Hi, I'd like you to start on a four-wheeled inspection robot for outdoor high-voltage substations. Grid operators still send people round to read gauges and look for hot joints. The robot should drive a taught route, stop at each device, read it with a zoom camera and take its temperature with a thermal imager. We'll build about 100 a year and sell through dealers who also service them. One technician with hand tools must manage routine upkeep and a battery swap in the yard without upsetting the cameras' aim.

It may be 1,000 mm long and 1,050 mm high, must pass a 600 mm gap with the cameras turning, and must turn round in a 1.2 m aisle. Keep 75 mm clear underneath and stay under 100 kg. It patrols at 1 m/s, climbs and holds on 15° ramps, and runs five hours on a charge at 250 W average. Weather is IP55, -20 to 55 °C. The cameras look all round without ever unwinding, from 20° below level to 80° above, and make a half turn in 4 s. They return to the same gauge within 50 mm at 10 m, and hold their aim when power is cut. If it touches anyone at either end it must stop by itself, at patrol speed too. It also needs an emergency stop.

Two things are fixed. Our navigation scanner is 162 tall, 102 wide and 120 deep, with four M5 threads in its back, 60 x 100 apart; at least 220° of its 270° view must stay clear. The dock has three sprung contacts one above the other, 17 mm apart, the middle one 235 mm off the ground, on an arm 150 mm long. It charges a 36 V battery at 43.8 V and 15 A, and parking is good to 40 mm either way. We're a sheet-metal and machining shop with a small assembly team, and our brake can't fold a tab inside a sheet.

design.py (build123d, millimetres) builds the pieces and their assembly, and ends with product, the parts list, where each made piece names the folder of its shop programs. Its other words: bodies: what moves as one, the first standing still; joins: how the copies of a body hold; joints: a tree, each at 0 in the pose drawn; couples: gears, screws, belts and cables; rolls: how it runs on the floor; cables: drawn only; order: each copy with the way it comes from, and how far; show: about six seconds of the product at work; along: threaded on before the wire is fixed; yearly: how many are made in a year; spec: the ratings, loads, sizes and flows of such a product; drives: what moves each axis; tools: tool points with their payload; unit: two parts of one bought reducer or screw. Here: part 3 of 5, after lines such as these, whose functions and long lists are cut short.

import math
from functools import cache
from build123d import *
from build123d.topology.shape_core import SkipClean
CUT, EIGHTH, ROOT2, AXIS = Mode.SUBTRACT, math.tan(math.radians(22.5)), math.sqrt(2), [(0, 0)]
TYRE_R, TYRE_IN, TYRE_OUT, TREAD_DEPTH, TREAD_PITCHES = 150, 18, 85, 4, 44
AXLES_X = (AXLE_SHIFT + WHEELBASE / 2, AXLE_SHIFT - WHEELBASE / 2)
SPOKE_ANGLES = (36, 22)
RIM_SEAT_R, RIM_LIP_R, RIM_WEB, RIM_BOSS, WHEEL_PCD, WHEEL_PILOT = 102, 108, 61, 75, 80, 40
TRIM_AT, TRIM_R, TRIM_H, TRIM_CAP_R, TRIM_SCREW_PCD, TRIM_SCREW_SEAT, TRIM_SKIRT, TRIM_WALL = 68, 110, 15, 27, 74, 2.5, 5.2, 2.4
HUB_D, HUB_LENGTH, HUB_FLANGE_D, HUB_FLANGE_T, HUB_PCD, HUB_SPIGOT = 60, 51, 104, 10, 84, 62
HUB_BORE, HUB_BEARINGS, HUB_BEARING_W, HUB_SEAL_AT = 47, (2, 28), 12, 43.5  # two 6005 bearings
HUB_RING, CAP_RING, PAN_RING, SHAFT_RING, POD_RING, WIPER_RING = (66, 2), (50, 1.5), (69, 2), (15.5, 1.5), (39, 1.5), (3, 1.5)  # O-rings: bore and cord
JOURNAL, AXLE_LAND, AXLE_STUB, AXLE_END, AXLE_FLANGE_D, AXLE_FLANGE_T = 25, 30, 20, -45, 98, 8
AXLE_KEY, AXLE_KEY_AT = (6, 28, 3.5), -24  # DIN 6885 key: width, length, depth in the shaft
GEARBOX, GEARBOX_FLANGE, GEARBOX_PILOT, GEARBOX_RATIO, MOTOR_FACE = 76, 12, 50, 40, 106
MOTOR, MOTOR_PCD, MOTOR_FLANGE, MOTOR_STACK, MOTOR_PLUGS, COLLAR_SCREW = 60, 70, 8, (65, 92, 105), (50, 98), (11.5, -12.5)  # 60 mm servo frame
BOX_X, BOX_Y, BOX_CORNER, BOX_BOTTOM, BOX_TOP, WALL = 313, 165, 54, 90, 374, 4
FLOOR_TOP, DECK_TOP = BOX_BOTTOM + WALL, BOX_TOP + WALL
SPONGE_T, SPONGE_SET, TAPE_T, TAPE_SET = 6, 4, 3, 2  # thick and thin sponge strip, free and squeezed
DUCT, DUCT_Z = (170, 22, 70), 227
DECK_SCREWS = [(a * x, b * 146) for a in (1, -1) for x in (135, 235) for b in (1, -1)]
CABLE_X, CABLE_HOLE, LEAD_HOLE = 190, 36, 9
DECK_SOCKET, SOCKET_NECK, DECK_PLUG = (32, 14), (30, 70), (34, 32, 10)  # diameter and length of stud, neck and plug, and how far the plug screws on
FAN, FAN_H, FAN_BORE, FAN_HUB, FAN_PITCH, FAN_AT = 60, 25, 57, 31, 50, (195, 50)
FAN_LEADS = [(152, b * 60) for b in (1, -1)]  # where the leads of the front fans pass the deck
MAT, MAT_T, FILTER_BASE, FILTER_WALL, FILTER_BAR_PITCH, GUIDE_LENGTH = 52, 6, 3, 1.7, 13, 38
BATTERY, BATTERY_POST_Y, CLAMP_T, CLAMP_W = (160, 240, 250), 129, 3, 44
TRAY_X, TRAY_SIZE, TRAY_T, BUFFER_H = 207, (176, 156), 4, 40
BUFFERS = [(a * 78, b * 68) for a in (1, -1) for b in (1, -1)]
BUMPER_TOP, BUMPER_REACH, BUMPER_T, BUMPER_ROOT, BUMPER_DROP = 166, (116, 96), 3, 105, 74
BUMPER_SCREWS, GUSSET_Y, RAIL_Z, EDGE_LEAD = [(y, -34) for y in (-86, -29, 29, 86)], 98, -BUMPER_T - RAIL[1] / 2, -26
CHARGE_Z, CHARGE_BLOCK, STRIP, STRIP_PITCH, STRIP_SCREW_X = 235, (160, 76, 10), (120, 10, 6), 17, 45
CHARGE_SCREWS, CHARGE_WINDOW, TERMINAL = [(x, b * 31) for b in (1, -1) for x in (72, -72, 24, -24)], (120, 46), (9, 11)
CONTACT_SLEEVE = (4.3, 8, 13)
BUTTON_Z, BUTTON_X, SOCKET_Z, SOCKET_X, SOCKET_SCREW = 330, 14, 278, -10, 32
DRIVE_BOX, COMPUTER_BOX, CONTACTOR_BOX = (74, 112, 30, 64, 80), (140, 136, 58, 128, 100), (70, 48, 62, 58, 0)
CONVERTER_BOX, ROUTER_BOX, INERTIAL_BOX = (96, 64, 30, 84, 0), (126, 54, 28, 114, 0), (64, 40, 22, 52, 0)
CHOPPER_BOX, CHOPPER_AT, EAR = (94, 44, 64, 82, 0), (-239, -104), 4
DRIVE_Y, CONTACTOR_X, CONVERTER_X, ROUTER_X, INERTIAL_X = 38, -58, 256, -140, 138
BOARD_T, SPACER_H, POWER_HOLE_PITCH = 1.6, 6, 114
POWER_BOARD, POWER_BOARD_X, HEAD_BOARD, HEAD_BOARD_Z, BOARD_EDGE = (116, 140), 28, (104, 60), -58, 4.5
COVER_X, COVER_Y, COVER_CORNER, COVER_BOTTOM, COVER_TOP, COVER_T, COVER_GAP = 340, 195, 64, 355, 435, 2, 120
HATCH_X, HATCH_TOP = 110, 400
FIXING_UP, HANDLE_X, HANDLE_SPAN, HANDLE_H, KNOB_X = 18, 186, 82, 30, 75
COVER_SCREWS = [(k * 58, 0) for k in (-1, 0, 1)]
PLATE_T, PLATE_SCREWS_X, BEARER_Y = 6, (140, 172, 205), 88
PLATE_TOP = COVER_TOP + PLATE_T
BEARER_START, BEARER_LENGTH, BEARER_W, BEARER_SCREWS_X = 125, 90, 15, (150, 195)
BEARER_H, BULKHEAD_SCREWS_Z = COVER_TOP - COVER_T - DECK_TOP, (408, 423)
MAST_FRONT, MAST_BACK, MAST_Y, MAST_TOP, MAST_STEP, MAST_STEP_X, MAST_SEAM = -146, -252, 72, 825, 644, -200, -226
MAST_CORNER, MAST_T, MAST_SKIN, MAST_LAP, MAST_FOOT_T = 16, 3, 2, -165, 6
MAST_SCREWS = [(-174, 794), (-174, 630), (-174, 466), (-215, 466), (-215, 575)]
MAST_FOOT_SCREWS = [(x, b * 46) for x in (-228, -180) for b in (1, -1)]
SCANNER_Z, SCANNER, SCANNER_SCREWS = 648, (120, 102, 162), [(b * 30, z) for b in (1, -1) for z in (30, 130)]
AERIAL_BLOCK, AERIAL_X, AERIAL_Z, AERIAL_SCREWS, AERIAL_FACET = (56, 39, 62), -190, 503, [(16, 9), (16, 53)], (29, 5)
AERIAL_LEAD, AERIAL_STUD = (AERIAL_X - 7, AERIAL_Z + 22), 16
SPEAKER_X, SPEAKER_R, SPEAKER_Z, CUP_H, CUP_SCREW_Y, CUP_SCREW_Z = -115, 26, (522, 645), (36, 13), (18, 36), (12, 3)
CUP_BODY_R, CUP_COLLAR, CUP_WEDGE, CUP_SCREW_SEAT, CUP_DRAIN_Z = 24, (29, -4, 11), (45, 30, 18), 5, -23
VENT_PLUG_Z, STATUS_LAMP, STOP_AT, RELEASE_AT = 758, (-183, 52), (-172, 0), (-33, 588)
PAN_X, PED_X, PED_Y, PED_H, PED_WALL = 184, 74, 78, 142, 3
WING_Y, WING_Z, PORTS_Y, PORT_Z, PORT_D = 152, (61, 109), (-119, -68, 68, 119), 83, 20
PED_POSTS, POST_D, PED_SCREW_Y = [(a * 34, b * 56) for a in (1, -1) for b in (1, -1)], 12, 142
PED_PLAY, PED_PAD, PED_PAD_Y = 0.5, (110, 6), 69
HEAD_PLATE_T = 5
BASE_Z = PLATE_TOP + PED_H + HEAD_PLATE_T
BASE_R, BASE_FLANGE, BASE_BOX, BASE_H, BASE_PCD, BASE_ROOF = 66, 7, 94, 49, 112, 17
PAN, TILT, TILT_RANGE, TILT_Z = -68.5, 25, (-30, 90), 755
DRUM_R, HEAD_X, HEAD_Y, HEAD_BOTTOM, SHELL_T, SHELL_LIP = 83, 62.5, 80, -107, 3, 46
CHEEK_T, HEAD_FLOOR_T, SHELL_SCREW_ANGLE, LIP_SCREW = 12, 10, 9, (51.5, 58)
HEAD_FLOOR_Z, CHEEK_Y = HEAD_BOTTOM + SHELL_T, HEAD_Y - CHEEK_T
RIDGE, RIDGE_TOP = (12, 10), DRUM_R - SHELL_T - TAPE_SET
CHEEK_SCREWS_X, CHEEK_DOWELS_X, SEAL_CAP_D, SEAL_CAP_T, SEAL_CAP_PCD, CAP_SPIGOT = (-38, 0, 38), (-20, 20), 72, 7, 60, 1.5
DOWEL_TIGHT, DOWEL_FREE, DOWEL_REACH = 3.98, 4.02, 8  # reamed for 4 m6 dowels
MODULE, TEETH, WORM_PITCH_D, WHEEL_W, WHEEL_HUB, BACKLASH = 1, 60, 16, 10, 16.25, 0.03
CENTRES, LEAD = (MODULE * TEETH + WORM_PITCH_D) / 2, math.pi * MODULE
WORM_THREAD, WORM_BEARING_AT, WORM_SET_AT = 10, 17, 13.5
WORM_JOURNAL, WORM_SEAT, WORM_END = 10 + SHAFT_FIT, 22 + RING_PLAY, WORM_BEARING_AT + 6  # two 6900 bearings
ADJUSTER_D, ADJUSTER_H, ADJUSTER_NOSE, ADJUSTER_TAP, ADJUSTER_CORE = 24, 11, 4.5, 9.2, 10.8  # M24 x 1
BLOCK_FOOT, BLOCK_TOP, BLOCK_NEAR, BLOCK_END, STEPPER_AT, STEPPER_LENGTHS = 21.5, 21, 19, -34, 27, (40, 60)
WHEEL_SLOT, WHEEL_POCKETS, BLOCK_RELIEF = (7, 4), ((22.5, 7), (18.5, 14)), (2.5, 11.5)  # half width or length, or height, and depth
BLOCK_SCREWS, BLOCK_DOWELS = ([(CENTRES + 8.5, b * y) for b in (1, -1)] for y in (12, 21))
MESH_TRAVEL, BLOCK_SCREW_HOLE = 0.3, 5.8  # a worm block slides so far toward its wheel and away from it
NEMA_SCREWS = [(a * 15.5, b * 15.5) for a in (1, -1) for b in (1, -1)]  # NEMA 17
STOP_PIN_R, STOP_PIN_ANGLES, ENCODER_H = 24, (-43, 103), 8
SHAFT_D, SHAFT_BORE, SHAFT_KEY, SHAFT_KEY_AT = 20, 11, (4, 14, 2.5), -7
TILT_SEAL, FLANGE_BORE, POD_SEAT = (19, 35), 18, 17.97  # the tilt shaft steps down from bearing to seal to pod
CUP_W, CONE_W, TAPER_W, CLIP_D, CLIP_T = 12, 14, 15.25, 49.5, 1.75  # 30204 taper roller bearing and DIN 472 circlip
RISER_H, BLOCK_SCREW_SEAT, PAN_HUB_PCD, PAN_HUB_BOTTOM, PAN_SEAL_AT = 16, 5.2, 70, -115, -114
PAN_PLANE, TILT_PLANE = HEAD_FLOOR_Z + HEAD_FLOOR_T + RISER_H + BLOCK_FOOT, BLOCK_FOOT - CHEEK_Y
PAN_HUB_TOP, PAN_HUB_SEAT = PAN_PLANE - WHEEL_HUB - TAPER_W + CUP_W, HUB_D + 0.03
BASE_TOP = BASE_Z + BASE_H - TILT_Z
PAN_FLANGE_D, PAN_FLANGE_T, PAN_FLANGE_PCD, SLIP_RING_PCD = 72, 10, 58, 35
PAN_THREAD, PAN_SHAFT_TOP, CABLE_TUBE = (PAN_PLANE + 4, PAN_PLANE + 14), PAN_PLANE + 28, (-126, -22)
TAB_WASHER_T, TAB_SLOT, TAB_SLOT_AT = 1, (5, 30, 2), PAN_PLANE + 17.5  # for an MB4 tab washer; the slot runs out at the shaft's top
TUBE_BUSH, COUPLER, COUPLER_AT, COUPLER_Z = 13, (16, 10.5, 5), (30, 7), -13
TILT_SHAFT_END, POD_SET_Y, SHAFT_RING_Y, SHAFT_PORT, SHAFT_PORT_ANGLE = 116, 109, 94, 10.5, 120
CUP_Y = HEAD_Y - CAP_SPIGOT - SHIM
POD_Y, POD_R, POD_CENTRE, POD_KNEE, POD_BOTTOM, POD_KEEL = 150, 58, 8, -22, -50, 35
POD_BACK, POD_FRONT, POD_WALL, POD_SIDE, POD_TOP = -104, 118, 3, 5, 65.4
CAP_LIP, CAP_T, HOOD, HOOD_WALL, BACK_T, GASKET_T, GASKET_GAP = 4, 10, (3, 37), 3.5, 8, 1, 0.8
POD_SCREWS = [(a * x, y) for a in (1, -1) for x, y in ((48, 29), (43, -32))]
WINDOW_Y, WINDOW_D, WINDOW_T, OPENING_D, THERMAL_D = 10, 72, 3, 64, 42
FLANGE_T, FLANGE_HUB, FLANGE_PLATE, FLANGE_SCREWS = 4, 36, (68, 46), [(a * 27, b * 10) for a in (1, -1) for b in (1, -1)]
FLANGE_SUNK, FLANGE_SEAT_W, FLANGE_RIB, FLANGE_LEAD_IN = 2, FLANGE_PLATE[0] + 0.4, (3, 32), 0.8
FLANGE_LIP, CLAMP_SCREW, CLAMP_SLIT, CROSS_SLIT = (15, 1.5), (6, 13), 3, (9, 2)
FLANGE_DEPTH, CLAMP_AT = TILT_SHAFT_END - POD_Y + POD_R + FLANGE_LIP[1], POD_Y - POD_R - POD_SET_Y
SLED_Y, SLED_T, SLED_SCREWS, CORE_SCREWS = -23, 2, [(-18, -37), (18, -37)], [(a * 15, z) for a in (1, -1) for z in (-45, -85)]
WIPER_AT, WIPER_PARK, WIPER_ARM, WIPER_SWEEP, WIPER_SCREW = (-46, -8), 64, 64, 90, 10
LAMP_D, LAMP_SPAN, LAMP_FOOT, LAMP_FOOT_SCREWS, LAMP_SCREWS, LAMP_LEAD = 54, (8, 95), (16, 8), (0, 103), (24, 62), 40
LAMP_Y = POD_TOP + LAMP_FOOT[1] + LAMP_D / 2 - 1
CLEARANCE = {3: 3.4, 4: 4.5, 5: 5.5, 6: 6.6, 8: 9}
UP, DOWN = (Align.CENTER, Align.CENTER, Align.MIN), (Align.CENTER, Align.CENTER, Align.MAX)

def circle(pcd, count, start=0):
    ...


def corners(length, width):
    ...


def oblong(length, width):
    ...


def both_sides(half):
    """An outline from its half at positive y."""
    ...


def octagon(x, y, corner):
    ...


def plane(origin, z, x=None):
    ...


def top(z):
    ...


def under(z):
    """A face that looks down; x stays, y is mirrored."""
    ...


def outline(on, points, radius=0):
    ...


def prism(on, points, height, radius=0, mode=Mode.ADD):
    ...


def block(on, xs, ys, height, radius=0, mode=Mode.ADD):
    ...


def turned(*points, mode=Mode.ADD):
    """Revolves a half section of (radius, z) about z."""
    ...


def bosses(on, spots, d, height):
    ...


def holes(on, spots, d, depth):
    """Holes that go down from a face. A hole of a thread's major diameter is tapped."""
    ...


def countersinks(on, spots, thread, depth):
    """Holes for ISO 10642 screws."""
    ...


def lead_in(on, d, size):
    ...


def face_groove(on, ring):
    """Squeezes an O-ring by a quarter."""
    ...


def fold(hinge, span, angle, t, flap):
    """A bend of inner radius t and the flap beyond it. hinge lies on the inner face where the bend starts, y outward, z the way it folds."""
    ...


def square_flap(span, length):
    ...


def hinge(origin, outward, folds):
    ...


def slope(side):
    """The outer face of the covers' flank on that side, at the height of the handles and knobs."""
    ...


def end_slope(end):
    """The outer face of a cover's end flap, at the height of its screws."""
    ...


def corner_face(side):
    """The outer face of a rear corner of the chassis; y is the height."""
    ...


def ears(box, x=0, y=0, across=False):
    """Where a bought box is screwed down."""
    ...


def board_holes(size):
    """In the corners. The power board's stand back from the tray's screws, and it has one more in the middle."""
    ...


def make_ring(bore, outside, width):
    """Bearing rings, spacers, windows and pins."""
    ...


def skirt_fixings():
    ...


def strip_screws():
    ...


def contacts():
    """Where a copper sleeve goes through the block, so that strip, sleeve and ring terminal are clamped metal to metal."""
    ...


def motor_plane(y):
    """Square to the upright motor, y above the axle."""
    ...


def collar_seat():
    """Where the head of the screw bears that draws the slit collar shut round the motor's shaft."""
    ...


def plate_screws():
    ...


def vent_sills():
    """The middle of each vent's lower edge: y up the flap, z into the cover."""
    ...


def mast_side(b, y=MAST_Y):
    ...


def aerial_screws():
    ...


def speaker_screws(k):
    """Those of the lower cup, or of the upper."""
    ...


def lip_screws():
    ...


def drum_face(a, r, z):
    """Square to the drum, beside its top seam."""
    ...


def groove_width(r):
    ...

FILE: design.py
def make_worm():
    """One start, right hand, greased for life. The motor's shaft goes into its bored end, which is relieved so that it grips only the tip."""
    tip, root, end = WORM_PITCH_D / 2 + MODULE, WORM_PITCH_D / 2 - 1.25 * MODULE, WORM_END
    half = [(tip, WORM_THREAD), (6.5, WORM_THREAD), (6.5, WORM_BEARING_AT), (WORM_JOURNAL / 2, WORM_BEARING_AT), (WORM_JOURNAL / 2, end - 0.4), (4.6, end), (0, end)]
    with BuildPart() as groove:
        with BuildLine() as turn:
            Helix(LEAD, LEAD, WORM_PITCH_D / 2)
        sweep(outline(Plane.XZ, both_sides([(root, groove_width(root) / 2), (tip + 0.3, groove_width(tip + 0.3) / 2)])), path=turn.wire(), is_frenet=True)
    with BuildPart() as worm:
        turned(*[(r, -z) for r, z in reversed(half)], *half)
        for k in range(-4, 4):
            add(Pos(0, 0, k * LEAD) * Rot(0, 0, 180) * groove.part, mode=CUT)
        holes(top(end), AXIS, 5.02, end - 2)
        holes(top(end), AXIS, 5.5, end - WORM_BEARING_AT)
        holes(plane((0, 6.5, WORM_SET_AT), (0, 1, 0)), AXIS, 3, 6)
    return worm.part


def worm_plane(y):
    """Square to the worm, y along it from the wheel's middle."""
    return plane((CENTRES, y, 0), (0, 1, 0), (1, 0, 0))


def adjuster_face():
    return plane((CENTRES, BLOCK_END, 0), (0, -1, 0), (1, 0, 0))


def make_worm_block():
    """About the wheel's axis; the worm lies along y. The motor's pilot has room all round, so that the motor centres itself on the worm before it is screwed tight.

    Two dowels in radial slots keep the block square and take the worm's thrust. It is slid in until the wheel's high spot has 0.03 of backlash, and clamped by its two screws.
    """
    wide, deep = WHEEL_SLOT
    with BuildPart() as housing:
        block(top(-BLOCK_FOOT), (BLOCK_NEAR, CENTRES + 21), (BLOCK_END, STEPPER_AT), BLOCK_FOOT + BLOCK_TOP)
        face, near = worm_plane(STEPPER_AT), Plane.YZ.offset(BLOCK_NEAR)
        holes(adjuster_face(), AXIS, WORM_SEAT, WORM_END - BLOCK_END)
        holes(adjuster_face(), AXIS, ADJUSTER_D - 1, ADJUSTER_CORE)
        holes(adjuster_face(), AXIS, ADJUSTER_D, ADJUSTER_TAP)
        holes(face, AXIS, 22.6, 2.2)
        holes(face, AXIS, 18, STEPPER_AT - WORM_END)
        holes(face, NEMA_SCREWS, CLEARANCE[3], STEPPER_AT - BLOCK_END)
        block(near, (BLOCK_END, STEPPER_AT), (-wide, wide), deep, mode=CUT)
        for half, depth in WHEEL_POCKETS:
            block(near, (-half, half), (-wide, wide), depth, radius=3.2, mode=CUT)
        block(near, (BLOCK_END, STEPPER_AT), (-BLOCK_FOOT, BLOCK_RELIEF[0] - BLOCK_FOOT), BLOCK_RELIEF[1], mode=CUT)  # clears the pan hub and the tilt bearing's cup
        holes(under(-BLOCK_FOOT), BLOCK_SCREWS, 5, 10.5)
        with BuildSketch(top(-BLOCK_FOOT)):
            with Locations(*BLOCK_DOWELS):
                SlotCenterToCenter(2 * MESH_TRAVEL, DOWEL_FREE)
        extrude(amount=DOWEL_REACH + 1, mode=CUT)
        holes(top(BLOCK_TOP), BLOCK_SCREWS, 3, 9)
    return housing.part


def make_worm_bearing_ring(outer):
    # The row of balls is drawn as a bead on the inner ring, which runs in the outer ring's groove
    with BuildPart() as ring:
        add(make_ring(13.9, 22, 6) if outer else make_ring(10, 13.8, 6))
        with Locations((0, 0, 3)):
            Torus(6.7, 1.05 if outer else 1, mode=CUT if outer else Mode.ADD)
    return ring.part


def make_worm_adjuster():
    """Screwed in with thread lock until its nose, on z = 0, has taken the end play out of the worm's bearings."""
    r = ADJUSTER_D / 2
    with BuildPart() as plug:
        turned((0, -ADJUSTER_H), (r - 0.5, -ADJUSTER_H), (r, 0.5 - ADJUSTER_H), (r, -0.7 - ADJUSTER_NOSE), (r - 0.7, -ADJUSTER_NOSE), (10.9, -ADJUSTER_NOSE), (10.9, -0.3), (10.6, 0), (9, 0), (9, -1), (0, -1))
        holes(under(-ADJUSTER_H), corners(14, 0), 3.2, 4)
    return plug.part


def make_stepper(length):
    """NEMA 17, its face on z = 0 and its body above."""
    with BuildPart() as motor:
        prism(Plane.XY, octagon(21, 21, 4.5), length)
        bosses(under(0), AXIS, 22, 2)
        holes(under(-2), AXIS, 5.1, 9.2)
        holes(under(-2), AXIS, 15, 1)
        holes(under(0), NEMA_SCREWS, 3, 4.5)
    return motor.part


def make_stepper_shaft():
    with BuildPart() as shaft:
        bosses(top(-24), AXIS, 5, 31)
        block(top(-24), (-3, 3), (2, 3), 15, mode=CUT)
    return shaft.part


def make_encoder_head():
    with BuildPart() as head:
        prism(Plane.XY, both_sides([(16.6, 7), (30, 21), (CENTRES + 14, 21)]), ENCODER_H)
        holes(top(ENCODER_H), BLOCK_SCREWS, CLEARANCE[3], ENCODER_H)
    return head.part


def make_tube_bracket():
    """Turns the cable tube through a rubber bush, and with it the slip ring's rotor."""
    with BuildPart() as bracket:
        prism(Plane.XY, both_sides([(-11, 10), (30, 21), (CENTRES + 14, 21)]), 2, radius=3)
        holes(top(2), BLOCK_SCREWS, CLEARANCE[3], 2)
        holes(top(2), AXIS, TUBE_BUSH, 2)
    return bracket.part


def make_tube_bush():
    with BuildPart() as bush:
        r = TUBE_BUSH / 2
        turned((5.4, -2.4), (r - 0.05, -2.4), (r - 0.05, 0), (r + 1.5, 0), (r + 1.5, 1.5), (4.85, 1.5), (4.85, -1.6))
    return bush.part


def make_lead_coupler():
    """A mated plug and socket along x, on a holder that stands on the tube bracket."""
    with BuildPart() as coupler:
        Box(*COUPLER)
        Box(10, COUPLER[1] + 2, COUPLER_Z - PAN_PLANE - BLOCK_TOP - ENCODER_H - 2, align=DOWN)
    return coupler.part


def make_cable_tube():
    return make_ring(8, 10, CABLE_TUBE[1] - CABLE_TUBE[0])


def make_slip_ring():
    with BuildPart() as stator:
        turned((0, -30), (11, -30), (11, -2.5), (22, -2.5), (22, 0), (4.05, 0), (4.05, -20.1), (0, -20.1))
        holes(Plane.XY, circle(SLIP_RING_PCD, 3), CLEARANCE[3], 2.5)
    return stator.part


def make_lock_nut():
    with BuildPart() as nut:
        turned((SHAFT_D / 2, 0), (13, 0), (16, 1.5), (16, 6), (SHAFT_D / 2, 6))
        with PolarLocations(16, 4):
            Box(4, 4, 6, align=UP, mode=CUT)
    return nut.part


def make_tab_washer():
    """MB4. Its inner tab lies in the shaft's slot at +x, and the outer tab opposite is bent up into a slot of the nut."""
    t, tabs, width = TAB_WASHER_T, 11, 3.8
    rise = 5 * math.tan(math.radians(25))
    with BuildPart() as washer:
        turned((SHAFT_D / 2 + 0.05, 0), (13, 0), (18, rise), (18, rise + t), (13, t), (SHAFT_D / 2 + 0.05, t))
        with BuildSketch():
            Circle(13)
            with Locations(*[Rot(0, 0, 180 + 360 * k / tabs) for k in range(1, tabs)]):
                Rectangle(19, width, align=(Align.MIN, Align.CENTER))
            Rectangle(14.2 + t, width, align=(Align.MAX, Align.CENTER))
        extrude(amount=rise + t, mode=Mode.INTERSECT)
        block(top(1.3), (-14.2 - t, -14.2), (-width / 2, width / 2), 3.5)
        block(Plane.XY, (8.5, 11), (-2, 2), t)
    return washer.part


# Pods

def pod_outline(on, grow=0, radius=2):
    """A round top on a faceted keel."""
    r, (dx, dy) = POD_R + grow, (POD_R - POD_KEEL, POD_KNEE - POD_BOTTOM)
    lean = math.atan2(dx, dy)
    knee, keel = POD_KNEE - grow * math.tan(lean / 2), POD_KEEL + grow * math.tan(math.pi / 4 - lean / 2)
    with BuildSketch(on) as shape:
        with BuildLine():
            Polyline((-r, POD_CENTRE), (-r, knee), (-keel, POD_BOTTOM - grow), (keel, POD_BOTTOM - grow), (r, knee), (r, POD_CENTRE))
            ThreePointArc((r, POD_CENTRE), (0, POD_CENTRE + r), (-r, POD_CENTRE))
        make_face()
        fillet([v for v in shape.vertices() if v.Y < POD_CENTRE - 1], radius)
    return shape.sketch


def pod_section(side=0):
    """The profile: thicker sides, a rib for the lamp, four screw bosses, and on the head's side a rib for the flange's screws."""
    with BuildSketch() as room:
        add(pod_outline(Plane.XY, -POD_WALL))
        Rectangle(2 * (POD_R - POD_SIDE), 200, mode=Mode.INTERSECT)
        with Locations((0, POD_TOP)):
            RectangleRounded(14, 12, 2, mode=CUT)
        if side:
            with Locations((side * (POD_R - POD_SIDE), 0)):
                RectangleRounded(2 * FLANGE_RIB[0], FLANGE_RIB[1], 2, mode=CUT)
        with Locations(*POD_SCREWS):
            Circle(4.2, mode=CUT)
        fillet([v for v in room.vertices() if any(abs(math.dist(spot, (v.X, v.Y)) - 4.2) < 0.01 and abs(v.Y - spot[1]) > 0.01 for spot in POD_SCREWS)], 1)
    with BuildSketch() as section:
        add(pod_outline(Plane.XY))
        with Locations((0, POD_TOP + 5)):
            Rectangle(40, 10, mode=CUT)
        add(room.sketch, mode=CUT)
    return section.sketch


def pod_side(side):
    """The flank that faces the head; x runs along the pod on the camera's side."""
    return plane((side * POD_R, 0, 0), (side, 0, 0), (0, 0, -side))


def flange_seat(side):
    """The flat that is milled across the flank, deep enough to carry the O-ring's groove all round."""
    return pod_side(side).offset(-FLANGE_SUNK)


def pod_tube(side):
    """Both tubes are cut from one profile, turned end for end."""
    seat, wall = flange_seat(side), POD_SIDE + FLANGE_RIB[0] - FLANGE_SUNK
    with BuildPart() as tube:
        extrude(Pos(0, 0, POD_BACK) * pod_section(side), amount=POD_FRONT - POD_BACK, dir=(0, 0, 1))
        holes(top(POD_FRONT), POD_SCREWS, 3, 8)
        holes(under(POD_BACK), [(x, -y) for x, y in POD_SCREWS], 3, 8)
        prism(seat, oblong(FLANGE_SEAT_W, POD_R), 2 * FLANGE_SUNK, mode=CUT)
        holes(seat, AXIS, FLANGE_HUB + 0.2, wall)
        face_groove(seat, POD_RING)
        holes(seat, FLANGE_SCREWS, 4, wall)
    return tube.part


def pod_roof(y):
    """Level, y above the tilt axis; its own y runs backward along the pod."""
    return plane((0, y, 0), (0, 1, 0), (1, 0, 0))


def make_camera_tube():
    with BuildPart() as tube:
        add(pod_tube(1))
        holes(pod_roof(POD_TOP), [(0, -z) for z in LAMP_FOOT_SCREWS], 3, 6)
        holes(pod_roof(POD_TOP), [(0, -LAMP_LEAD)], 5.2, 6)
    return tube.part


def make_thermal_tube():
    return pod_tube(-1)


def make_pod_gasket():
    with BuildPart() as gasket:
        extrude(pod_section(), amount=GASKET_T, dir=(0, 0, 1))
        holes(top(GASKET_T), POD_SCREWS, 3.2, GASKET_T)
    return gasket.part


def hood_edge():
    """Two points (y, z) of the hood's slanted edge: at the keel and at the crown."""
    return (POD_BOTTOM - CAP_LIP, CAP_T + HOOD[0]), (POD_CENTRE + POD_R + CAP_LIP, CAP_T + HOOD[1])


def pod_cap():
    """The face with its hood; its back lies on z = 0."""
    low, high = hood_edge()
    with BuildPart() as cap:
        extrude(pod_outline(Plane.XY, CAP_LIP, 8), amount=high[1], dir=(0, 0, 1))
        prism(Plane.YZ.offset(-70), [low, high, (high[0], high[1] + 1), (low[0], high[1] + 1)], 140, mode=CUT)
        extrude(pod_outline(top(CAP_T), CAP_LIP - HOOD_WALL, 5.5), amount=HOOD[1], dir=(0, 0, 1), mode=CUT)
        face = top(CAP_T)
        holes(face, [(0, WINDOW_Y)], WINDOW_D + 0.6, WINDOW_T)
        holes(face, [(0, WINDOW_Y)], OPENING_D, CAP_T)
        countersinks(face, POD_SCREWS, 3, CAP_T)
        holes(under(0), [(x, -y) for x, y in SLED_SCREWS], 3, 7)
    return cap.part


def wiper_screws():
    return [(WIPER_AT[0], WIPER_AT[1] + b * WIPER_SCREW) for b in (1, -1)]


def make_camera_cap():
    with BuildPart() as cap:
        add(pod_cap())
        holes(top(CAP_T), [WIPER_AT], 3.2, CAP_T)
        holes(under(0), [(WIPER_AT[0], -WIPER_AT[1])], 5.5, 2)  # for the O-ring
        holes(under(0), [(x, -y) for x, y in wiper_screws()], 3, 7)
    return cap.part


def make_thermal_cap():
    return pod_cap()


def make_pod_back():
    with BuildPart() as back:
        extrude(pod_outline(Plane.XY, CAP_LIP, 8), amount=BACK_T, dir=(0, 0, -1))
        countersinks(under(-BACK_T), [(x, -y) for x, y in POD_SCREWS], 3, BACK_T)
    return back.part


def clamp_seat():
    """Where the head of the screw bears that draws a flange's hub shut."""
    return plane((*CLAMP_SCREW, CLAMP_AT), (1, 0, 0))

def make_pod_flange():
    """The pod's flank is z = 0; the plate lies in its seat, on a face O-ring. Inside, the hub stops on the shaft's end, is clocked by a set screw on the flat, and is clamped."""
    cross, gap = CROSS_SLIT
    with BuildPart() as flange:
        prism(top(-FLANGE_SUNK), oblong(*FLANGE_PLATE), FLANGE_SUNK + FLANGE_T, radius=5)
        bosses(under(0), AXIS, FLANGE_HUB, FLANGE_DEPTH)
        chamfer(flange.faces().sort_by(Axis.Z)[0].edges(), FLANGE_LEAD_IN)
        holes(top(FLANGE_T), AXIS, FLANGE_BORE, FLANGE_T + FLANGE_DEPTH - FLANGE_LIP[1])
        holes(under(-FLANGE_DEPTH), AXIS, *FLANGE_LIP)
        lead_in(top(FLANGE_T), FLANGE_BORE, 0.5)
        countersinks(top(FLANGE_T), FLANGE_SCREWS, 4, FLANGE_SUNK + FLANGE_T)
        block(top(-cross), (-FLANGE_HUB, FLANGE_HUB), (0, FLANGE_HUB), -gap, mode=CUT)
        block(top(-cross - gap), (-CLAMP_SLIT / 2, CLAMP_SLIT / 2), (0, FLANGE_HUB), -FLANGE_DEPTH, mode=CUT)
        holes(clamp_seat(), AXIS, 5, FLANGE_HUB)
        holes(clamp_seat(), AXIS, CLEARANCE[5], CLAMP_SCREW[0])
        holes(clamp_seat().offset(12), AXIS, 10, 12)
        for a in (1, -1):
            holes(plane((a * FLANGE_HUB / 2, 0, CLAMP_AT), (a, 0, 0)), AXIS, 5, FLANGE_HUB / 2)
    return flange.part


def make_camera_sled():
    """Carries a camera from the back of its cap, which is z = 0."""
    t, span = SLED_T, (-28, 28)
    with BuildPart() as sled:
        block(pod_roof(SLED_Y), span, (2 * t, 105), -t)
        fold(hinge((0, SLED_Y - t, -2 * t), (0, 0, 1), (0, -1, 0)), span, 90, t, square_flap(span, 16))
        holes(Plane.XY, SLED_SCREWS, CLEARANCE[3], t)
        holes(pod_roof(SLED_Y), [(x, -z) for x, z in CORE_SCREWS], CLEARANCE[3], t)
    return sled.part


def camera(width, height, front, back, lens, reach):
    with BuildPart() as core:
        block(top(back), (-width / 2, width / 2), (SLED_Y, SLED_Y + height), front - back, radius=3)
        bosses(top(front), [(0, WINDOW_Y)], lens, reach - front)
        holes(top(reach), [(0, WINDOW_Y)], lens - 8, 2)
        holes(plane((0, SLED_Y, 0), (0, -1, 0), (1, 0, 0)), CORE_SCREWS, 3, 5)
    return core.part


def make_zoom_camera():
    return camera(52, 62, -14, -112, 48, 4)


def make_thermal_core():
    return camera(46, 56, -38, -95, 50, -1)


def make_window_ring():
    with BuildPart() as ring:
        r = WINDOW_D / 2
        turned((THERMAL_D / 2 + 0.5, 0), (r, 0), (r, -WINDOW_T), (OPENING_D / 2 - 0.2, -WINDOW_T), (OPENING_D / 2 - 0.2, -7), (24.2, -7), (24.2, -2), (THERMAL_D / 2, -2), (THERMAL_D / 2, -0.5))
    return ring.part


def make_wiper_motor():
    """Its flange lies on z = 0 and its body below."""
    with BuildPart() as motor:
        block(Plane.XY, (-5, 5), (-WIPER_SCREW - 3.5, WIPER_SCREW + 3.5), -2, radius=2)
        block(Plane.XY, (-5, 5), (-6, 6), -36, radius=1.5)
        holes(Plane.XY, AXIS, 3.1, 6.1)
        holes(Plane.XY, [(0, b * WIPER_SCREW) for b in (1, -1)], CLEARANCE[3], 2)
    return motor.part


def make_wiper_spindle():
    with BuildPart() as spindle:
        bosses(top(-6), AXIS, 3, CAP_T + 15)
        block(top(CAP_T + 1), (-2, -1), (-2, 2), 8, mode=CUT)
    return spindle.part


def make_wiper_arm():
    with BuildPart() as arm:
        with BuildSketch(top(5)) as plan:
            Circle(5.5)
            Rectangle(WIPER_ARM, 4, align=(Align.MIN, Align.CENTER))
            fillet([v for v in plan.vertices() if 0 < v.X < 6], 3.2)
        extrude(amount=4)
        Cylinder(5.5, 5, align=UP)
        holes(top(9), AXIS, 3.02, 9)
        holes(plane((-5.5, 0, 4.5), (-1, 0, 0)), AXIS, 3, 5)
    return arm.part


def make_wiper_blade():
    with BuildPart() as blade:
        prism(Plane.YZ.offset(14), [(-2, 5), (2, 5), (2, 3), (0.35, 2.5), (0.35, -1.4), (-0.35, -1.4), (-0.35, 2.5), (-2, 3)], WIPER_ARM - 14)  # the window lays its thin lip over by 0.4, with about 1 N
    return blade.part


def make_lamp_body():
    r, (back, front) = LAMP_D / 2, LAMP_SPAN
    with BuildPart() as lamp:
        turned((0, back), (r - 2, back), (r, back + 2), (r, front - 1), (r - 1, front), (23.2, front), (23.2, front - 4), (22, front - 4), (22, front - 18), (20, front - 18), (20, back + 5), (0, back + 5))
        block(top(back), (-r, r), (-r - 1, 1 - r), front - back, mode=CUT)
        flat = plane((0, 1 - r, 0), (0, -1, 0), (1, 0, 0))
        holes(flat, [(0, z) for z in LAMP_SCREWS], 3, 7)
        holes(flat, [(0, LAMP_LEAD)], 5.2, 7)
    return lamp.part


def make_lamp_module():
    with BuildPart() as module:
        Cylinder(21.9, 12, align=UP)
        with Locations(*[(x, y, 12) for x, y in circle(22, 3, 80)]):
            Cone(3, 8.5, 8, align=DOWN, mode=CUT)
    return module.part


def make_lamp_foot():
    width, height = LAMP_FOOT
    with BuildPart() as foot:
        block(top(LAMP_FOOT_SCREWS[0] - 6), (-width / 2, width / 2), (0, height), LAMP_FOOT_SCREWS[1] - LAMP_FOOT_SCREWS[0] + 12)
        holes(pod_roof(height), [(0, -z) for z in LAMP_FOOT_SCREWS], CLEARANCE[3], height)
        holes(pod_roof(height), [(0, -LAMP_LEAD)], 5.2, height)
        countersinks(plane((0, 0, 0), (0, -1, 0), (1, 0, 0)), [(0, z) for z in LAMP_SCREWS], 3, height)
    return foot.part


# Where the copies stand

def at(frames, on, spots=((0, 0),)):
    """A place for each spot of a plane, in each frame."""
    return [frame * on.location * Pos(*spot) for frame in frames for spot in spots]


def shifted(frames, *moves):
    return [frame * move for frame in frames for move in moves]


def up(z):
    return Pos(0, 0, z)


def worm_turn(wheel_angle):
    """The turn of a worm at which its thread lies between the teeth of a wheel at that angle."""
    return Rot(0, 0, -TEETH * wheel_angle % 360)


WORLD, HALF_TURN, FLIP = [Location()], Rot(0, 0, 180), Rot(180, 0, 0)
ENDS = [Location(), HALF_TURN]
WHEEL_NAMES = ["front right", "front left", "rear right", "rear left"]
AXLES = [Pos(x, side * BOX_Y, TYRE_R) * Rot(0, 0, 90 + 90 * side) * Rot(90, 0, 0) for x in AXLES_X for side in (-1, 1)]
WHEELS = [axle * Rot(0, 0, SPOKE_ANGLES[k // 2]) for k, axle in enumerate(AXLES)]
MOTORS = at(AXLES, motor_plane(MOTOR_FACE))
END_WALLS = at(ENDS, Plane.YZ.offset(BOX_X))
CLAMP_Z = FLOOR_TOP + BATTERY[2] + SPONGE_SET
BUMPERS = shifted(ENDS, Pos(BOX_X, 0, BUMPER_TOP))
RIMS = [bumper * Pos(reach, 0) for bumper, reach in zip(BUMPERS, BUMPER_REACH)]
TRAYS = shifted(ENDS, Pos(TRAY_X, 0, FLOOR_TOP + BUFFER_H))
DRIVES = shifted(ENDS, *[Pos(TRAY_X, b * DRIVE_Y, FLOOR_TOP) * Rot(0, 0, 90) for b in (-1, 1)])
COMPUTER, CONTACTOR = TRAYS[0] * up(TRAY_T), TRAYS[1] * Pos(CONTACTOR_X, 0, TRAY_T) * Rot(0, 0, 90)
HUNG = [Pos(x, 0, BOX_TOP) * FLIP * Rot(0, 0, 90) for x in (CONVERTER_X, -CONVERTER_X, ROUTER_X, INERTIAL_X)]
CHARGER, SOCKET = END_WALLS[1] * Pos(0, CHARGE_Z, GASKET_GAP), corner_face(-1).location * Pos(SOCKET_X, SOCKET_Z)
TERMINALS = [place * Rot(0, 0, 180 * k) for k, place in enumerate(at([CHARGER], under(CHARGE_BLOCK[2] + GASKET_GAP - CONTACT_SLEEVE[2]), contacts()))]
DECK_SOCKETS, FAN_SEATS = shifted(ENDS, Pos(CABLE_X, 0, DECK_TOP + GASKET_GAP)), at(ENDS, top(DECK_TOP + GASKET_GAP), [(FAN_AT[0], b * FAN_AT[1]) for b in (1, -1)])
# The front pair stands struts up and blows out of the chassis; the rear pair stands struts down and blows in
FRONT_FANS, REAR_FANS, FILTERS = shifted(FAN_SEATS[:2], up(FAN_H) * FLIP), FAN_SEATS[2:], shifted(FAN_SEATS, up(FAN_H))
CHOPPER = Pos(*CHOPPER_AT, FLOOR_TOP)
EARTH = CHARGER * Pos(*CHARGE_SCREWS[-1], -GASKET_GAP - WALL) * FLIP
STOP, BUTTONS = at(WORLD, top(MAST_TOP), [STOP_AT]), at(WORLD, corner_face(1), [(b * BUTTON_X, BUTTON_Z) for b in (1, -1)])
SLOPES, END_SLOPES = [slope(side).location for side in (-1, 1)], [end_slope(end).location for end in (1, -1)]
HANDLES = shifted(SLOPES, Pos(HANDLE_X, 0), Pos(-HANDLE_X, 0))
BULKHEADS = at(ENDS, plane((BEARER_START, 0, 0), (-1, 0, 0), (0, -1, 0)))
CLAMP_PLATES = at(BULKHEADS, top(COVER_T), [(b * BEARER_Y, 0) for b in (1, -1)])
AERIAL_BLOCKS = [mast_side(b).location * Pos(-b * AERIAL_X, AERIAL_Z) for b in (-1, 1)]
AERIALS = [Pos(AERIAL_LEAD[0], b * (MAST_Y + 20), AERIAL_Z + AERIAL_BLOCK[2]) for b in (-1, 1)]
VENT_PLUG = at(WORLD, Plane.YZ.offset(MAST_FRONT), [(0, VENT_PLUG_Z)])
RELEASE, MAST_INSIDE = at(WORLD, plane((MAST_BACK, *RELEASE_AT), (-1, 0, 0), (0, 0, 1))), plane((MAST_FRONT - MAST_SKIN, 0, 0), (-1, 0, 0), (0, -1, 0))
PEDESTAL, BASE, PAN_AXIS = Pos(PAN_X, 0, PLATE_TOP), Pos(PAN_X, 0, BASE_Z), Pos(PAN_X, 0, TILT_Z)
SONARS = at([PEDESTAL], Plane.YZ.offset(PED_X), [(y, PORT_Z) for y in PORTS_Y])
HEAD = PAN_AXIS * Rot(0, 0, PAN)
SHELLS = at(shifted([HEAD], *ENDS), Plane.XZ)
CHEEKS = shifted(SHELLS, up(CHEEK_Y))
HEAD_FLOOR, SLIP_RING = HEAD * up(HEAD_FLOOR_Z), PAN_AXIS * up(BASE_TOP - PAN_FLANGE_T)
STAGES = [HEAD * up(PAN_PLANE) * HALF_TURN, HEAD * pod_roof(TILT_PLANE).location]
WHEEL_ANGLES = (-PAN - 180, 180 - TILT)
WORM_WHEELS = [stage * Rot(0, 0, angle) for stage, angle in zip(STAGES, WHEEL_ANGLES)]
WORM_AXES = at(STAGES, worm_plane(0))
WORMS = [axis * worm_turn(angle) for axis, angle in zip(WORM_AXES, WHEEL_ANGLES)]
TILT_SHAFT = WORM_WHEELS[1] * up(-TILT_PLANE)
TAPERS = [PAN_AXIS * up(PAN_HUB_TOP - CUP_W), PAN_AXIS * up(PAN_HUB_TOP - CUP_W - CLIP_T) * FLIP, *shifted(SHELLS, up(CUP_Y) * FLIP)]
PODS = [HEAD * Rot(0, -TILT, 0) * Pos(0, b * POD_Y, 0) * Plane.YZ.location for b in (-1, 1)]
CAPS, BACKS = shifted(PODS, up(POD_FRONT + GASKET_GAP)), shifted(PODS, up(POD_BACK - GASKET_GAP))
FLANGES = [pod * pod_side(side).location for pod, side in zip(PODS, (1, -1))]
WINDOWS = shifted(CAPS, Pos(0, WINDOW_Y, CAP_T))
WIPER_MOTOR = CAPS[0] * Pos(*WIPER_AT)
WIPER = WIPER_MOTOR * Rot(0, 0, WIPER_PARK)
LAMP, LAMP_SEAT = PODS[0] * Pos(0, LAMP_Y), PODS[0] * Pos(0, POD_TOP)
BOARDS = [TRAYS[1] * Pos(POWER_BOARD_X, 0, TRAY_T + SPACER_H), SHELLS[0] * Pos(0, HEAD_BOARD_Z, SPACER_H - CHEEK_Y)]
BOARD_HOLES = at(BOARDS[:1], Plane.XY, board_holes(POWER_BOARD)) + at(BOARDS[1:], Plane.XY, board_holes(HEAD_BOARD))
HUB_RINGS = shifted(AXLES, *map(up, HUB_BEARINGS))
WORM_RINGS = shifted(WORM_AXES, up(-WORM_END), up(WORM_BEARING_AT))

# Each kind of screw: its standard size and its places
SCREWS = {
    "Gearbox screw, thread lock": ("ISO4762", 8, 25, at(AXLES, under(-WALL - GEARBOX_FLANGE), circle(HUB_PCD, 4, 45))),
    "Motor screw, thread lock": ("ISO4762", 5, 16, at(MOTORS, top(MOTOR_FLANGE), circle(MOTOR_PCD, 4, 45))),
    "Collar screw, thread lock": ("ISO4762", 4, 12, at(MOTORS, collar_seat())),
    "Wheel bolt, thread lock": ("ISO4017", 8, 25, at(WHEELS, top(RIM_BOSS), circle(WHEEL_PCD, 5))),
    "Trim screw, nylon patch": ("ISO4762", 3, 8, at(WHEELS, top(TRIM_AT + TRIM_SCREW_SEAT), circle(TRIM_SCREW_PCD, 5, 36))),
    "Drive screw, thread lock": ("ISO4762", 4, 8, at(DRIVES, top(EAR), ears(DRIVE_BOX))),
    "Chopper screw, thread lock": ("ISO4762", 4, 8, at([CHOPPER], top(EAR), ears(CHOPPER_BOX))),
    "Computer screw, thread lock": ("ISO4762", 4, 8, at([COMPUTER], top(EAR), ears(COMPUTER_BOX))),
    "Contactor screw, thread lock": ("ISO4762", 4, 8, at([CONTACTOR], top(EAR), ears(CONTACTOR_BOX))),
    "Deck unit screw, thread lock": ("ISO4762", 4, 8, [p for frame, box in zip(HUNG, (CONVERTER_BOX, CONVERTER_BOX, ROUTER_BOX, INERTIAL_BOX)) for p in at([frame], top(EAR), ears(box))]),
    "Buffer screw, thread lock": ("ISO7380", 5, 10, at(TRAYS, under(-BUFFER_H - WALL), BUFFERS)),
    "Tray screw, thread lock": ("ISO7380", 5, 10, at(TRAYS, top(TRAY_T), BUFFERS)),
    "Board screw": ("ISO4762", 3, 12, shifted(BOARD_HOLES, up(BOARD_T))),
    "Battery post screw, thread lock": ("ISO7380", 6, 12, at(WORLD, under(BOX_BOTTOM), [(0, b * BATTERY_POST_Y) for b in (1, -1)])),
    "Battery clamp screw, thread lock": ("ISO4762", 6, 12, at(WORLD, top(CLAMP_Z + CLAMP_T), [(0, b * BATTERY_POST_Y) for b in (1, -1)])),
    "Bumper screw, thread lock": ("ISO4762", 6, 12, at(BUMPERS, Plane.YZ.offset(BUMPER_T), BUMPER_SCREWS)),
    "Charge block screw, nylon patch": ("ISO4762", 4, 16, at([CHARGER], top(CHARGE_BLOCK[2]), CHARGE_SCREWS[:-1])),
    "Earth screw, nylon patch": ("ISO4762", 4, 20, at([CHARGER], top(CHARGE_BLOCK[2]), CHARGE_SCREWS[-1:])),
    "Strip screw, nylon patch": ("ISO4762", 4, 16, at([CHARGER], under(0), strip_screws())),
    "Contact screw": ("ISO4762", 4, 20, shifted(TERMINALS, up(2))),
    "Fan screw, thread lock": ("ISO10642", 4, 35, at(FILTERS, top(FILTER_BASE), corners(FAN_PITCH, FAN_PITCH))),
    "Socket screw": ("ISO4762", 4, 12, at([SOCKET], top(8), [(0, b * SOCKET_SCREW) for b in (1, -1)])),
    "Deck screw, thread lock": ("ISO7380", 5, 10, at(WORLD, top(DECK_TOP), DECK_SCREWS)),
    "Bearer screw, thread lock": ("ISO7380", 5, 10, at(ENDS, under(BOX_TOP), [(x, b * BEARER_Y) for x in BEARER_SCREWS_X for b in (1, -1)])),
    "Bulkhead screw": ("ISO7380", 4, 10, at(CLAMP_PLATES, top(COVER_T), [(0, z) for z in BULKHEAD_SCREWS_Z])),
    "Handle screw, thread lock": ("ISO4762", 6, 16, at(HANDLES, top(6), corners(HANDLE_SPAN, 0))),
    "Cover screw, nylon patch": ("ISO7380", 4, 10, at(END_SLOPES, Plane.XY, COVER_SCREWS)),
    "Plate screw, thread lock": ("ISO10642", 5, 16, at(ENDS, top(PLATE_TOP), plate_screws())),
    "Mast foot screw, thread lock": ("ISO10642", 6, 12, at(WORLD, under(COVER_TOP), MAST_FOOT_SCREWS)),
    "Mast screw, thread lock": ("ISO7380", 4, 8, [p for b in (-1, 1) for p in at(WORLD, mast_side(b), [(-b * x, z) for x, z in MAST_SCREWS])]),
    "Aerial block screw, nylon patch": ("ISO4762", 4, 12, [p for frame, b in zip(AERIAL_BLOCKS, (1, -1)) for p in at([frame], top(5), [(b * x, y) for x, y in AERIAL_SCREWS])]),
    "Scanner screw, thread lock": ("ISO7380", 5, 10, at([up(SCANNER_Z)], Plane.YZ.offset(MAST_STEP_X + MAST_T), SCANNER_SCREWS)),
    "Speaker cup screw": ("TAPPING", 3.5, 16, at(WORLD, MAST_INSIDE, speaker_screws(0))),
    "Upper cup screw, nylon patch": ("ISO4762", 4, 10, at(WORLD, Plane.YZ.offset(MAST_FRONT + CUP_SCREW_SEAT), speaker_screws(1))),
    "Pedestal screw": ("TAPPING", 3.5, 16, at([PEDESTAL * HALF_TURN], Plane.YZ.offset(5), [(b * PED_SCREW_Y, PORT_Z) for b in (1, -1)])),
    "Post foot screw, thread lock": ("ISO10642", 6, 16, at([PEDESTAL], under(-PLATE_T), PED_POSTS)),
    "Post head screw, thread lock": ("ISO10642", 6, 16, at([BASE], Plane.XY, PED_POSTS)),
    "Base bolt": ("ISO4762", 6, 20, at([BASE], under(-HEAD_PLATE_T), circle(BASE_PCD, 4))),
    "Pan shaft screw, thread lock": ("ISO4762", 5, 16, at([BASE], under(BASE_H - BASE_ROOF), circle(PAN_FLANGE_PCD, 4, 45))),
    "Slip ring screw, nylon patch": ("ISO4762", 3, 8, at([SLIP_RING], under(-2.5), circle(SLIP_RING_PCD, 3))),
    "Pan hub screw, thread lock": ("ISO4762", 5, 16, at([HEAD_FLOOR], under(-6), circle(PAN_HUB_PCD, 4, 45))),
    "Pan block screw, thread lock": ("ISO4762", 5, 30, at(STAGES[:1], under(HEAD_FLOOR_Z + BLOCK_SCREW_SEAT - PAN_PLANE), BLOCK_SCREWS)),
    "Tilt block screw, thread lock": ("ISO4762", 5, 20, at(CHEEKS[:1], top(CHEEK_T + 1), BLOCK_SCREWS)),
    "Stepper screw, thread lock": ("ISO4762", 3, 65, at(WORM_AXES, under(BLOCK_END), NEMA_SCREWS)),
    "Worm set screw, thread lock": ("ISO4026", 3, 4, at(WORMS, plane((0, 6, WORM_SET_AT), (0, 1, 0)))),
    "Encoder screw": ("ISO4762", 3, 16, [p for stage, z in zip(STAGES, (2, 0)) for p in at([stage], top(BLOCK_TOP + ENCODER_H + z), BLOCK_SCREWS)]),
    "Cheek screw, thread lock": ("ISO10642", 4, 20, at(CHEEKS, top(CHEEK_T), [(x, HEAD_FLOOR_Z + HEAD_FLOOR_T / 2) for x in CHEEK_SCREWS_X])),
    "Ridge screw, thread lock": ("ISO10642", 4, 20, at(CHEEKS, top(CHEEK_T), [(0, RIDGE_TOP - RIDGE[1] / 2)])),
    "Seal cap screw, thread lock": ("ISO10642", 4, 12, at(CHEEKS, top(CHEEK_T + SEAL_CAP_T), circle(SEAL_CAP_PCD, 4, 45))),
    "Shell screw": ("ISO10642", 3, 10, at(SHELLS, drum_face(1, DRUM_R, 0), corners(2 * HEAD_Y - CHEEK_T, 0)) + at([HEAD], under(HEAD_BOTTOM), lip_screws())),
    "Flange screw, thread lock": ("ISO10642", 4, 12, at(FLANGES, top(FLANGE_T), FLANGE_SCREWS)),
    "Pod set screw, thread lock": ("ISO4026", 5, 10, at([TILT_SHAFT], Plane.YZ.offset(FLANGE_BORE / 2 + 9), [(0, b * POD_SET_Y) for b in (-1, 1)])),
    "Pod clamp screw, thread lock": ("ISO4762", 5, 16, at(FLANGES, clamp_seat())),
    "Cap screw": ("ISO10642", 3, 16, at(CAPS, top(CAP_T), POD_SCREWS)),
    "Back screw": ("ISO10642", 3, 16, at(BACKS, under(-BACK_T), [(x, -y) for x, y in POD_SCREWS])),
    "Sled screw, thread lock": ("ISO4762", 3, 8, at(CAPS, under(-SLED_T), [(x, -y) for x, y in SLED_SCREWS])),
    "Camera screw, thread lock": ("ISO4762", 3, 6, at(CAPS, plane((0, SLED_Y - SLED_T, 0), (0, -1, 0), (1, 0, 0)), CORE_SCREWS)),
    "Wiper motor screw, thread lock": ("ISO4762", 3, 8, at([WIPER_MOTOR], under(-2), [(0, b * WIPER_SCREW) for b in (1, -1)])),
    "Wiper set screw, thread lock": ("ISO4026", 3, 4, at([WIPER], plane((-5, 0, CAP_T + 5.5), (-1, 0, 0)))),
    "Lamp screw, thread lock": ("ISO10642", 3, 12, at([LAMP_SEAT], plane((0, 0, 0), (0, -1, 0), (1, 0, 0)), [(0, z) for z in LAMP_SCREWS])),
    "Lamp foot screw, thread lock": ("ISO4762", 3, 12, at([LAMP_SEAT], pod_roof(LAMP_FOOT[1]), [(0, -z) for z in LAMP_FOOT_SCREWS])),
}

PLACES = {
    **{name: screw[3] for name, screw in SCREWS.items()},
    "Floor": WORLD, "Right wall": WORLD, "Left wall": WORLD, "Front wall": END_WALLS[:1], "Rear wall": END_WALLS[1:], "Deck": WORLD,
    "Battery rail": shifted(ENDS, Pos(BATTERY[0] / 2 + 1, 0, FLOOR_TOP)), "Battery post": shifted(ENDS, Pos(0, BATTERY_POST_Y, FLOOR_TOP)),
    "Battery": [up(FLOOR_TOP)], "Battery clamp": [up(CLAMP_Z)], "Battery pad": [up(CLAMP_Z)],
    "Deck nut": at(WORLD, under(BOX_TOP - WALL), DECK_SCREWS), "Skirt nut": at(SLOPES, under(-COVER_T - WALL), skirt_fixings()), "Bumper nut": at(END_WALLS, under(-WALL), [(y, -BUMPER_TOP - z) for y, z in BUMPER_SCREWS]),
    "Front bumper tray": BUMPERS[:1], "Rear bumper tray": BUMPERS[1:], "Bumper rail": shifted(RIMS, up(RAIL_Z)), "Safety edge": RIMS,
    "Bumper gusset": shifted(BUMPERS, *[Pos(0, b * GUSSET_Y + BUMPER_T / 2) * Plane.XZ.location for b in (1, -1)]),
    "Hub housing": AXLES, "Hub bearing outer ring": HUB_RINGS, "Hub bearing inner ring": HUB_RINGS, "Hub spacer": shifted(AXLES, up(HUB_BEARINGS[0] + HUB_BEARING_W)),
    "Axle spacer": shifted(WHEELS, up(HUB_BEARINGS[0] + HUB_BEARING_W)),
    "Hub O-ring": shifted(AXLES, up(0.5)), "Hub circlip": shifted(AXLES, up(HUB_BEARINGS[1] + HUB_BEARING_W)), "Hub seal": shifted(AXLES, up(HUB_SEAL_AT)),
    "Axle": WHEELS, "Axle circlip": shifted(WHEELS, up(HUB_BEARINGS[0] - 1.2)), "Axle key": shifted(WHEELS, Pos(AXLE_STUB / 2, 0, AXLE_KEY_AT)),
    "Rim": WHEELS, "Tyre": WHEELS, "Wheel trim": shifted(WHEELS, up(TRIM_AT)),
    "Gearbox case": AXLES, "Gearbox output": WHEELS, "Gearbox input": MOTORS,
    "Wheel motor stator": MOTORS, "Wheel motor brake": MOTORS, "Wheel motor encoder": MOTORS, "Wheel motor rotor": MOTORS,
    "Servo drive": DRIVES, "Brake chopper": [CHOPPER], "Rubber buffer": at(TRAYS, top(-BUFFER_H), BUFFERS), "Computer tray": TRAYS[:1], "Power tray": TRAYS[1:],
    "Computer": [COMPUTER], "Contactor": [CONTACTOR], "Power board": BOARDS[:1], "Head board": BOARDS[1:], "Board spacer": shifted(BOARD_HOLES, up(-SPACER_H)),
    "Converter 24 V": HUNG[:1], "Converter 12 V": HUNG[1:2], "Router": HUNG[2:3], "Inertial unit": HUNG[3:],
    "Charge block": [CHARGER], "Charge strip": at([CHARGER], top(CHARGE_BLOCK[2] + GASKET_GAP), contacts()), "Strip gasket": at([CHARGER], top(CHARGE_BLOCK[2]), contacts()),
    "Charge gasket": [CHARGER * up(-(GASKET_GAP + GASKET_T) / 2)], "Ring terminal": [*TERMINALS, EARTH], "Earth nut": [EARTH * up(1)],
    "Contact sleeve": shifted(TERMINALS, up(-CONTACT_SLEEVE[2])), "Contact washer": shifted(TERMINALS, up(1)), "Charge socket": [SOCKET], "Charge socket latch": [SOCKET],
    "Emergency stop button body": STOP, "Emergency stop button head": STOP, "Emergency stop button nut": shifted(STOP, up(-MAST_T - 6)),
    "Power button": BUTTONS[:1], "Power button nut": shifted(BUTTONS[:1], up(-WALL - 2.5)), "Push button": BUTTONS[1:], "Push button nut": shifted(BUTTONS[1:], up(-WALL - 2.5)),
    "Deck socket": DECK_SOCKETS, "Deck socket gasket": shifted(DECK_SOCKETS, up(-(GASKET_GAP + GASKET_T) / 2)), "Deck socket nut": shifted(DECK_SOCKETS, up(-GASKET_GAP - WALL - 6)),
    "Deck plug": shifted(DECK_SOCKETS, up(SOCKET_NECK[1])), "Fan": FRONT_FANS + REAR_FANS, "Fan gasket": shifted(FAN_SEATS, up(-(GASKET_GAP + GASKET_T) / 2)),
    "Filter holder": FILTERS, "Filter drawer": shifted(FILTERS, up(FILTER_BASE)), "Filter mat": shifted(FILTERS, up(FILTER_BASE + FILTER_WALL + MAT_T)),
    "Lead grommet": shifted(END_WALLS, Pos(0, BUMPER_TOP + EDGE_LEAD, -WALL)) + at(WORLD, top(BOX_TOP), FAN_LEADS), "Cover nut": at(END_SLOPES, under(-COVER_T - WALL), COVER_SCREWS),
    "Deck seal": shifted(ENDS, up(BOX_TOP)), "Cable duct": shifted(ENDS, Pos(0, BOX_Y - WALL, DUCT_Z)), "Hatch coaming": [up(DECK_TOP)], "Hatch seal": [up(HATCH_TOP - COVER_T)],
    "Bearer": shifted(ENDS, *[Pos(0, b * BEARER_Y, DECK_TOP) for b in (1, -1)]), "Bulkhead": BULKHEADS, "Clamp plate": CLAMP_PLATES,
    "End cover": ENDS, "Vent tongue": shifted(ENDS, *vent_sills()), "Hatch": WORLD, "Handle": HANDLES, "Star knob": shifted(SLOPES, Pos(KNOB_X, 0), Pos(-KNOB_X, 0)),
    "Pedestal plate": [up(COVER_TOP)], "Mast plate": [HALF_TURN * up(COVER_TOP)],
    "Mast back": WORLD, "Mast front": WORLD, "Mast foot": WORLD, "Scanner bracket": WORLD,
    "Mast nut": [p for b in (-1, 1) for p in shifted(at(WORLD, mast_side(b, MAST_Y - MAST_SKIN - MAST_T), [(-b * x, z) for x, z in MAST_SCREWS + aerial_screws()]), FLIP)],
    **dict.fromkeys(["Laser scanner", "Laser scanner back", "Laser scanner window"], [Pos(MAST_STEP_X, 0, SCANNER_Z)]),
    "Brake release button": RELEASE, "Brake release button nut": shifted(RELEASE, up(-MAST_T - 4)), "Speaker nut": at(WORLD, MAST_INSIDE, speaker_screws(1)),
    "Right aerial block": AERIAL_BLOCKS[:1], "Left aerial block": AERIAL_BLOCKS[1:], "Aerial foot": AERIALS, "Aerial whip": AERIALS, "Aerial nut": shifted(AERIALS, up(-15)),
    "Mast grommet": [mast_side(b).location * Pos(-b * AERIAL_LEAD[0], AERIAL_LEAD[1], -MAST_T - MAST_SKIN) for b in (-1, 1)],
    "Speaker grommet": at(WORLD, Plane.YZ.offset(MAST_FRONT - MAST_SKIN), [(0, SPEAKER_Z[0] - CUP_SCREW_Z[0])]),
    "Loudspeaker": [Pos(SPEAKER_X, 0, SPEAKER_Z[0])], "Lower speaker cup": [Pos(SPEAKER_X, 0, SPEAKER_Z[0])], "Upper speaker cup": [Pos(SPEAKER_X, 0, SPEAKER_Z[1]) * FLIP],
    "Vent plug": VENT_PLUG, "Vent plug nut": shifted(VENT_PLUG, up(-MAST_SKIN - 2.5)), "Status lamp": [Pos(*STATUS_LAMP, MAST_TOP)], "Status lamp nut": [Pos(*STATUS_LAMP, MAST_TOP - MAST_T - 2.5)],
    "Pedestal front": [PEDESTAL], "Pedestal rear": [PEDESTAL * HALF_TURN], "Pedestal post": at([PEDESTAL], Plane.XY, PED_POSTS), "Head plate": [BASE * up(-HEAD_PLATE_T)],

    "Pedestal pad": at([PEDESTAL], top(PED_H), [(0, b * PED_PAD_Y) for b in (1, -1)]), "Ultrasonic sensor": SONARS, "Ultrasonic sensor face": shifted(SONARS, up(1.5)), "Ultrasonic sensor nut": shifted(SONARS, up(-PED_WALL - 3)),
    "Head base": [BASE], "Base nut": at([BASE], top(BASE_FLANGE), circle(BASE_PCD, 4)), "Pan shaft": [PAN_AXIS], "Pan O-ring": [PAN_AXIS * up(BASE_TOP - PAN_FLANGE_T / 2)],
    "Slip ring": [SLIP_RING], "Slip ring rotor": [SLIP_RING * up(-20)], "Cable tube": [HEAD * up(CABLE_TUBE[0])], "Tube bracket": [STAGES[0] * up(BLOCK_TOP + ENCODER_H)],
    "Tube bush": [STAGES[0] * up(BLOCK_TOP + ENCODER_H + 2)], "Camera lead coupler": at([HEAD], top(COUPLER_Z), [(-COUPLER_AT[0], b * COUPLER_AT[1]) for b in (-1, 1)]),
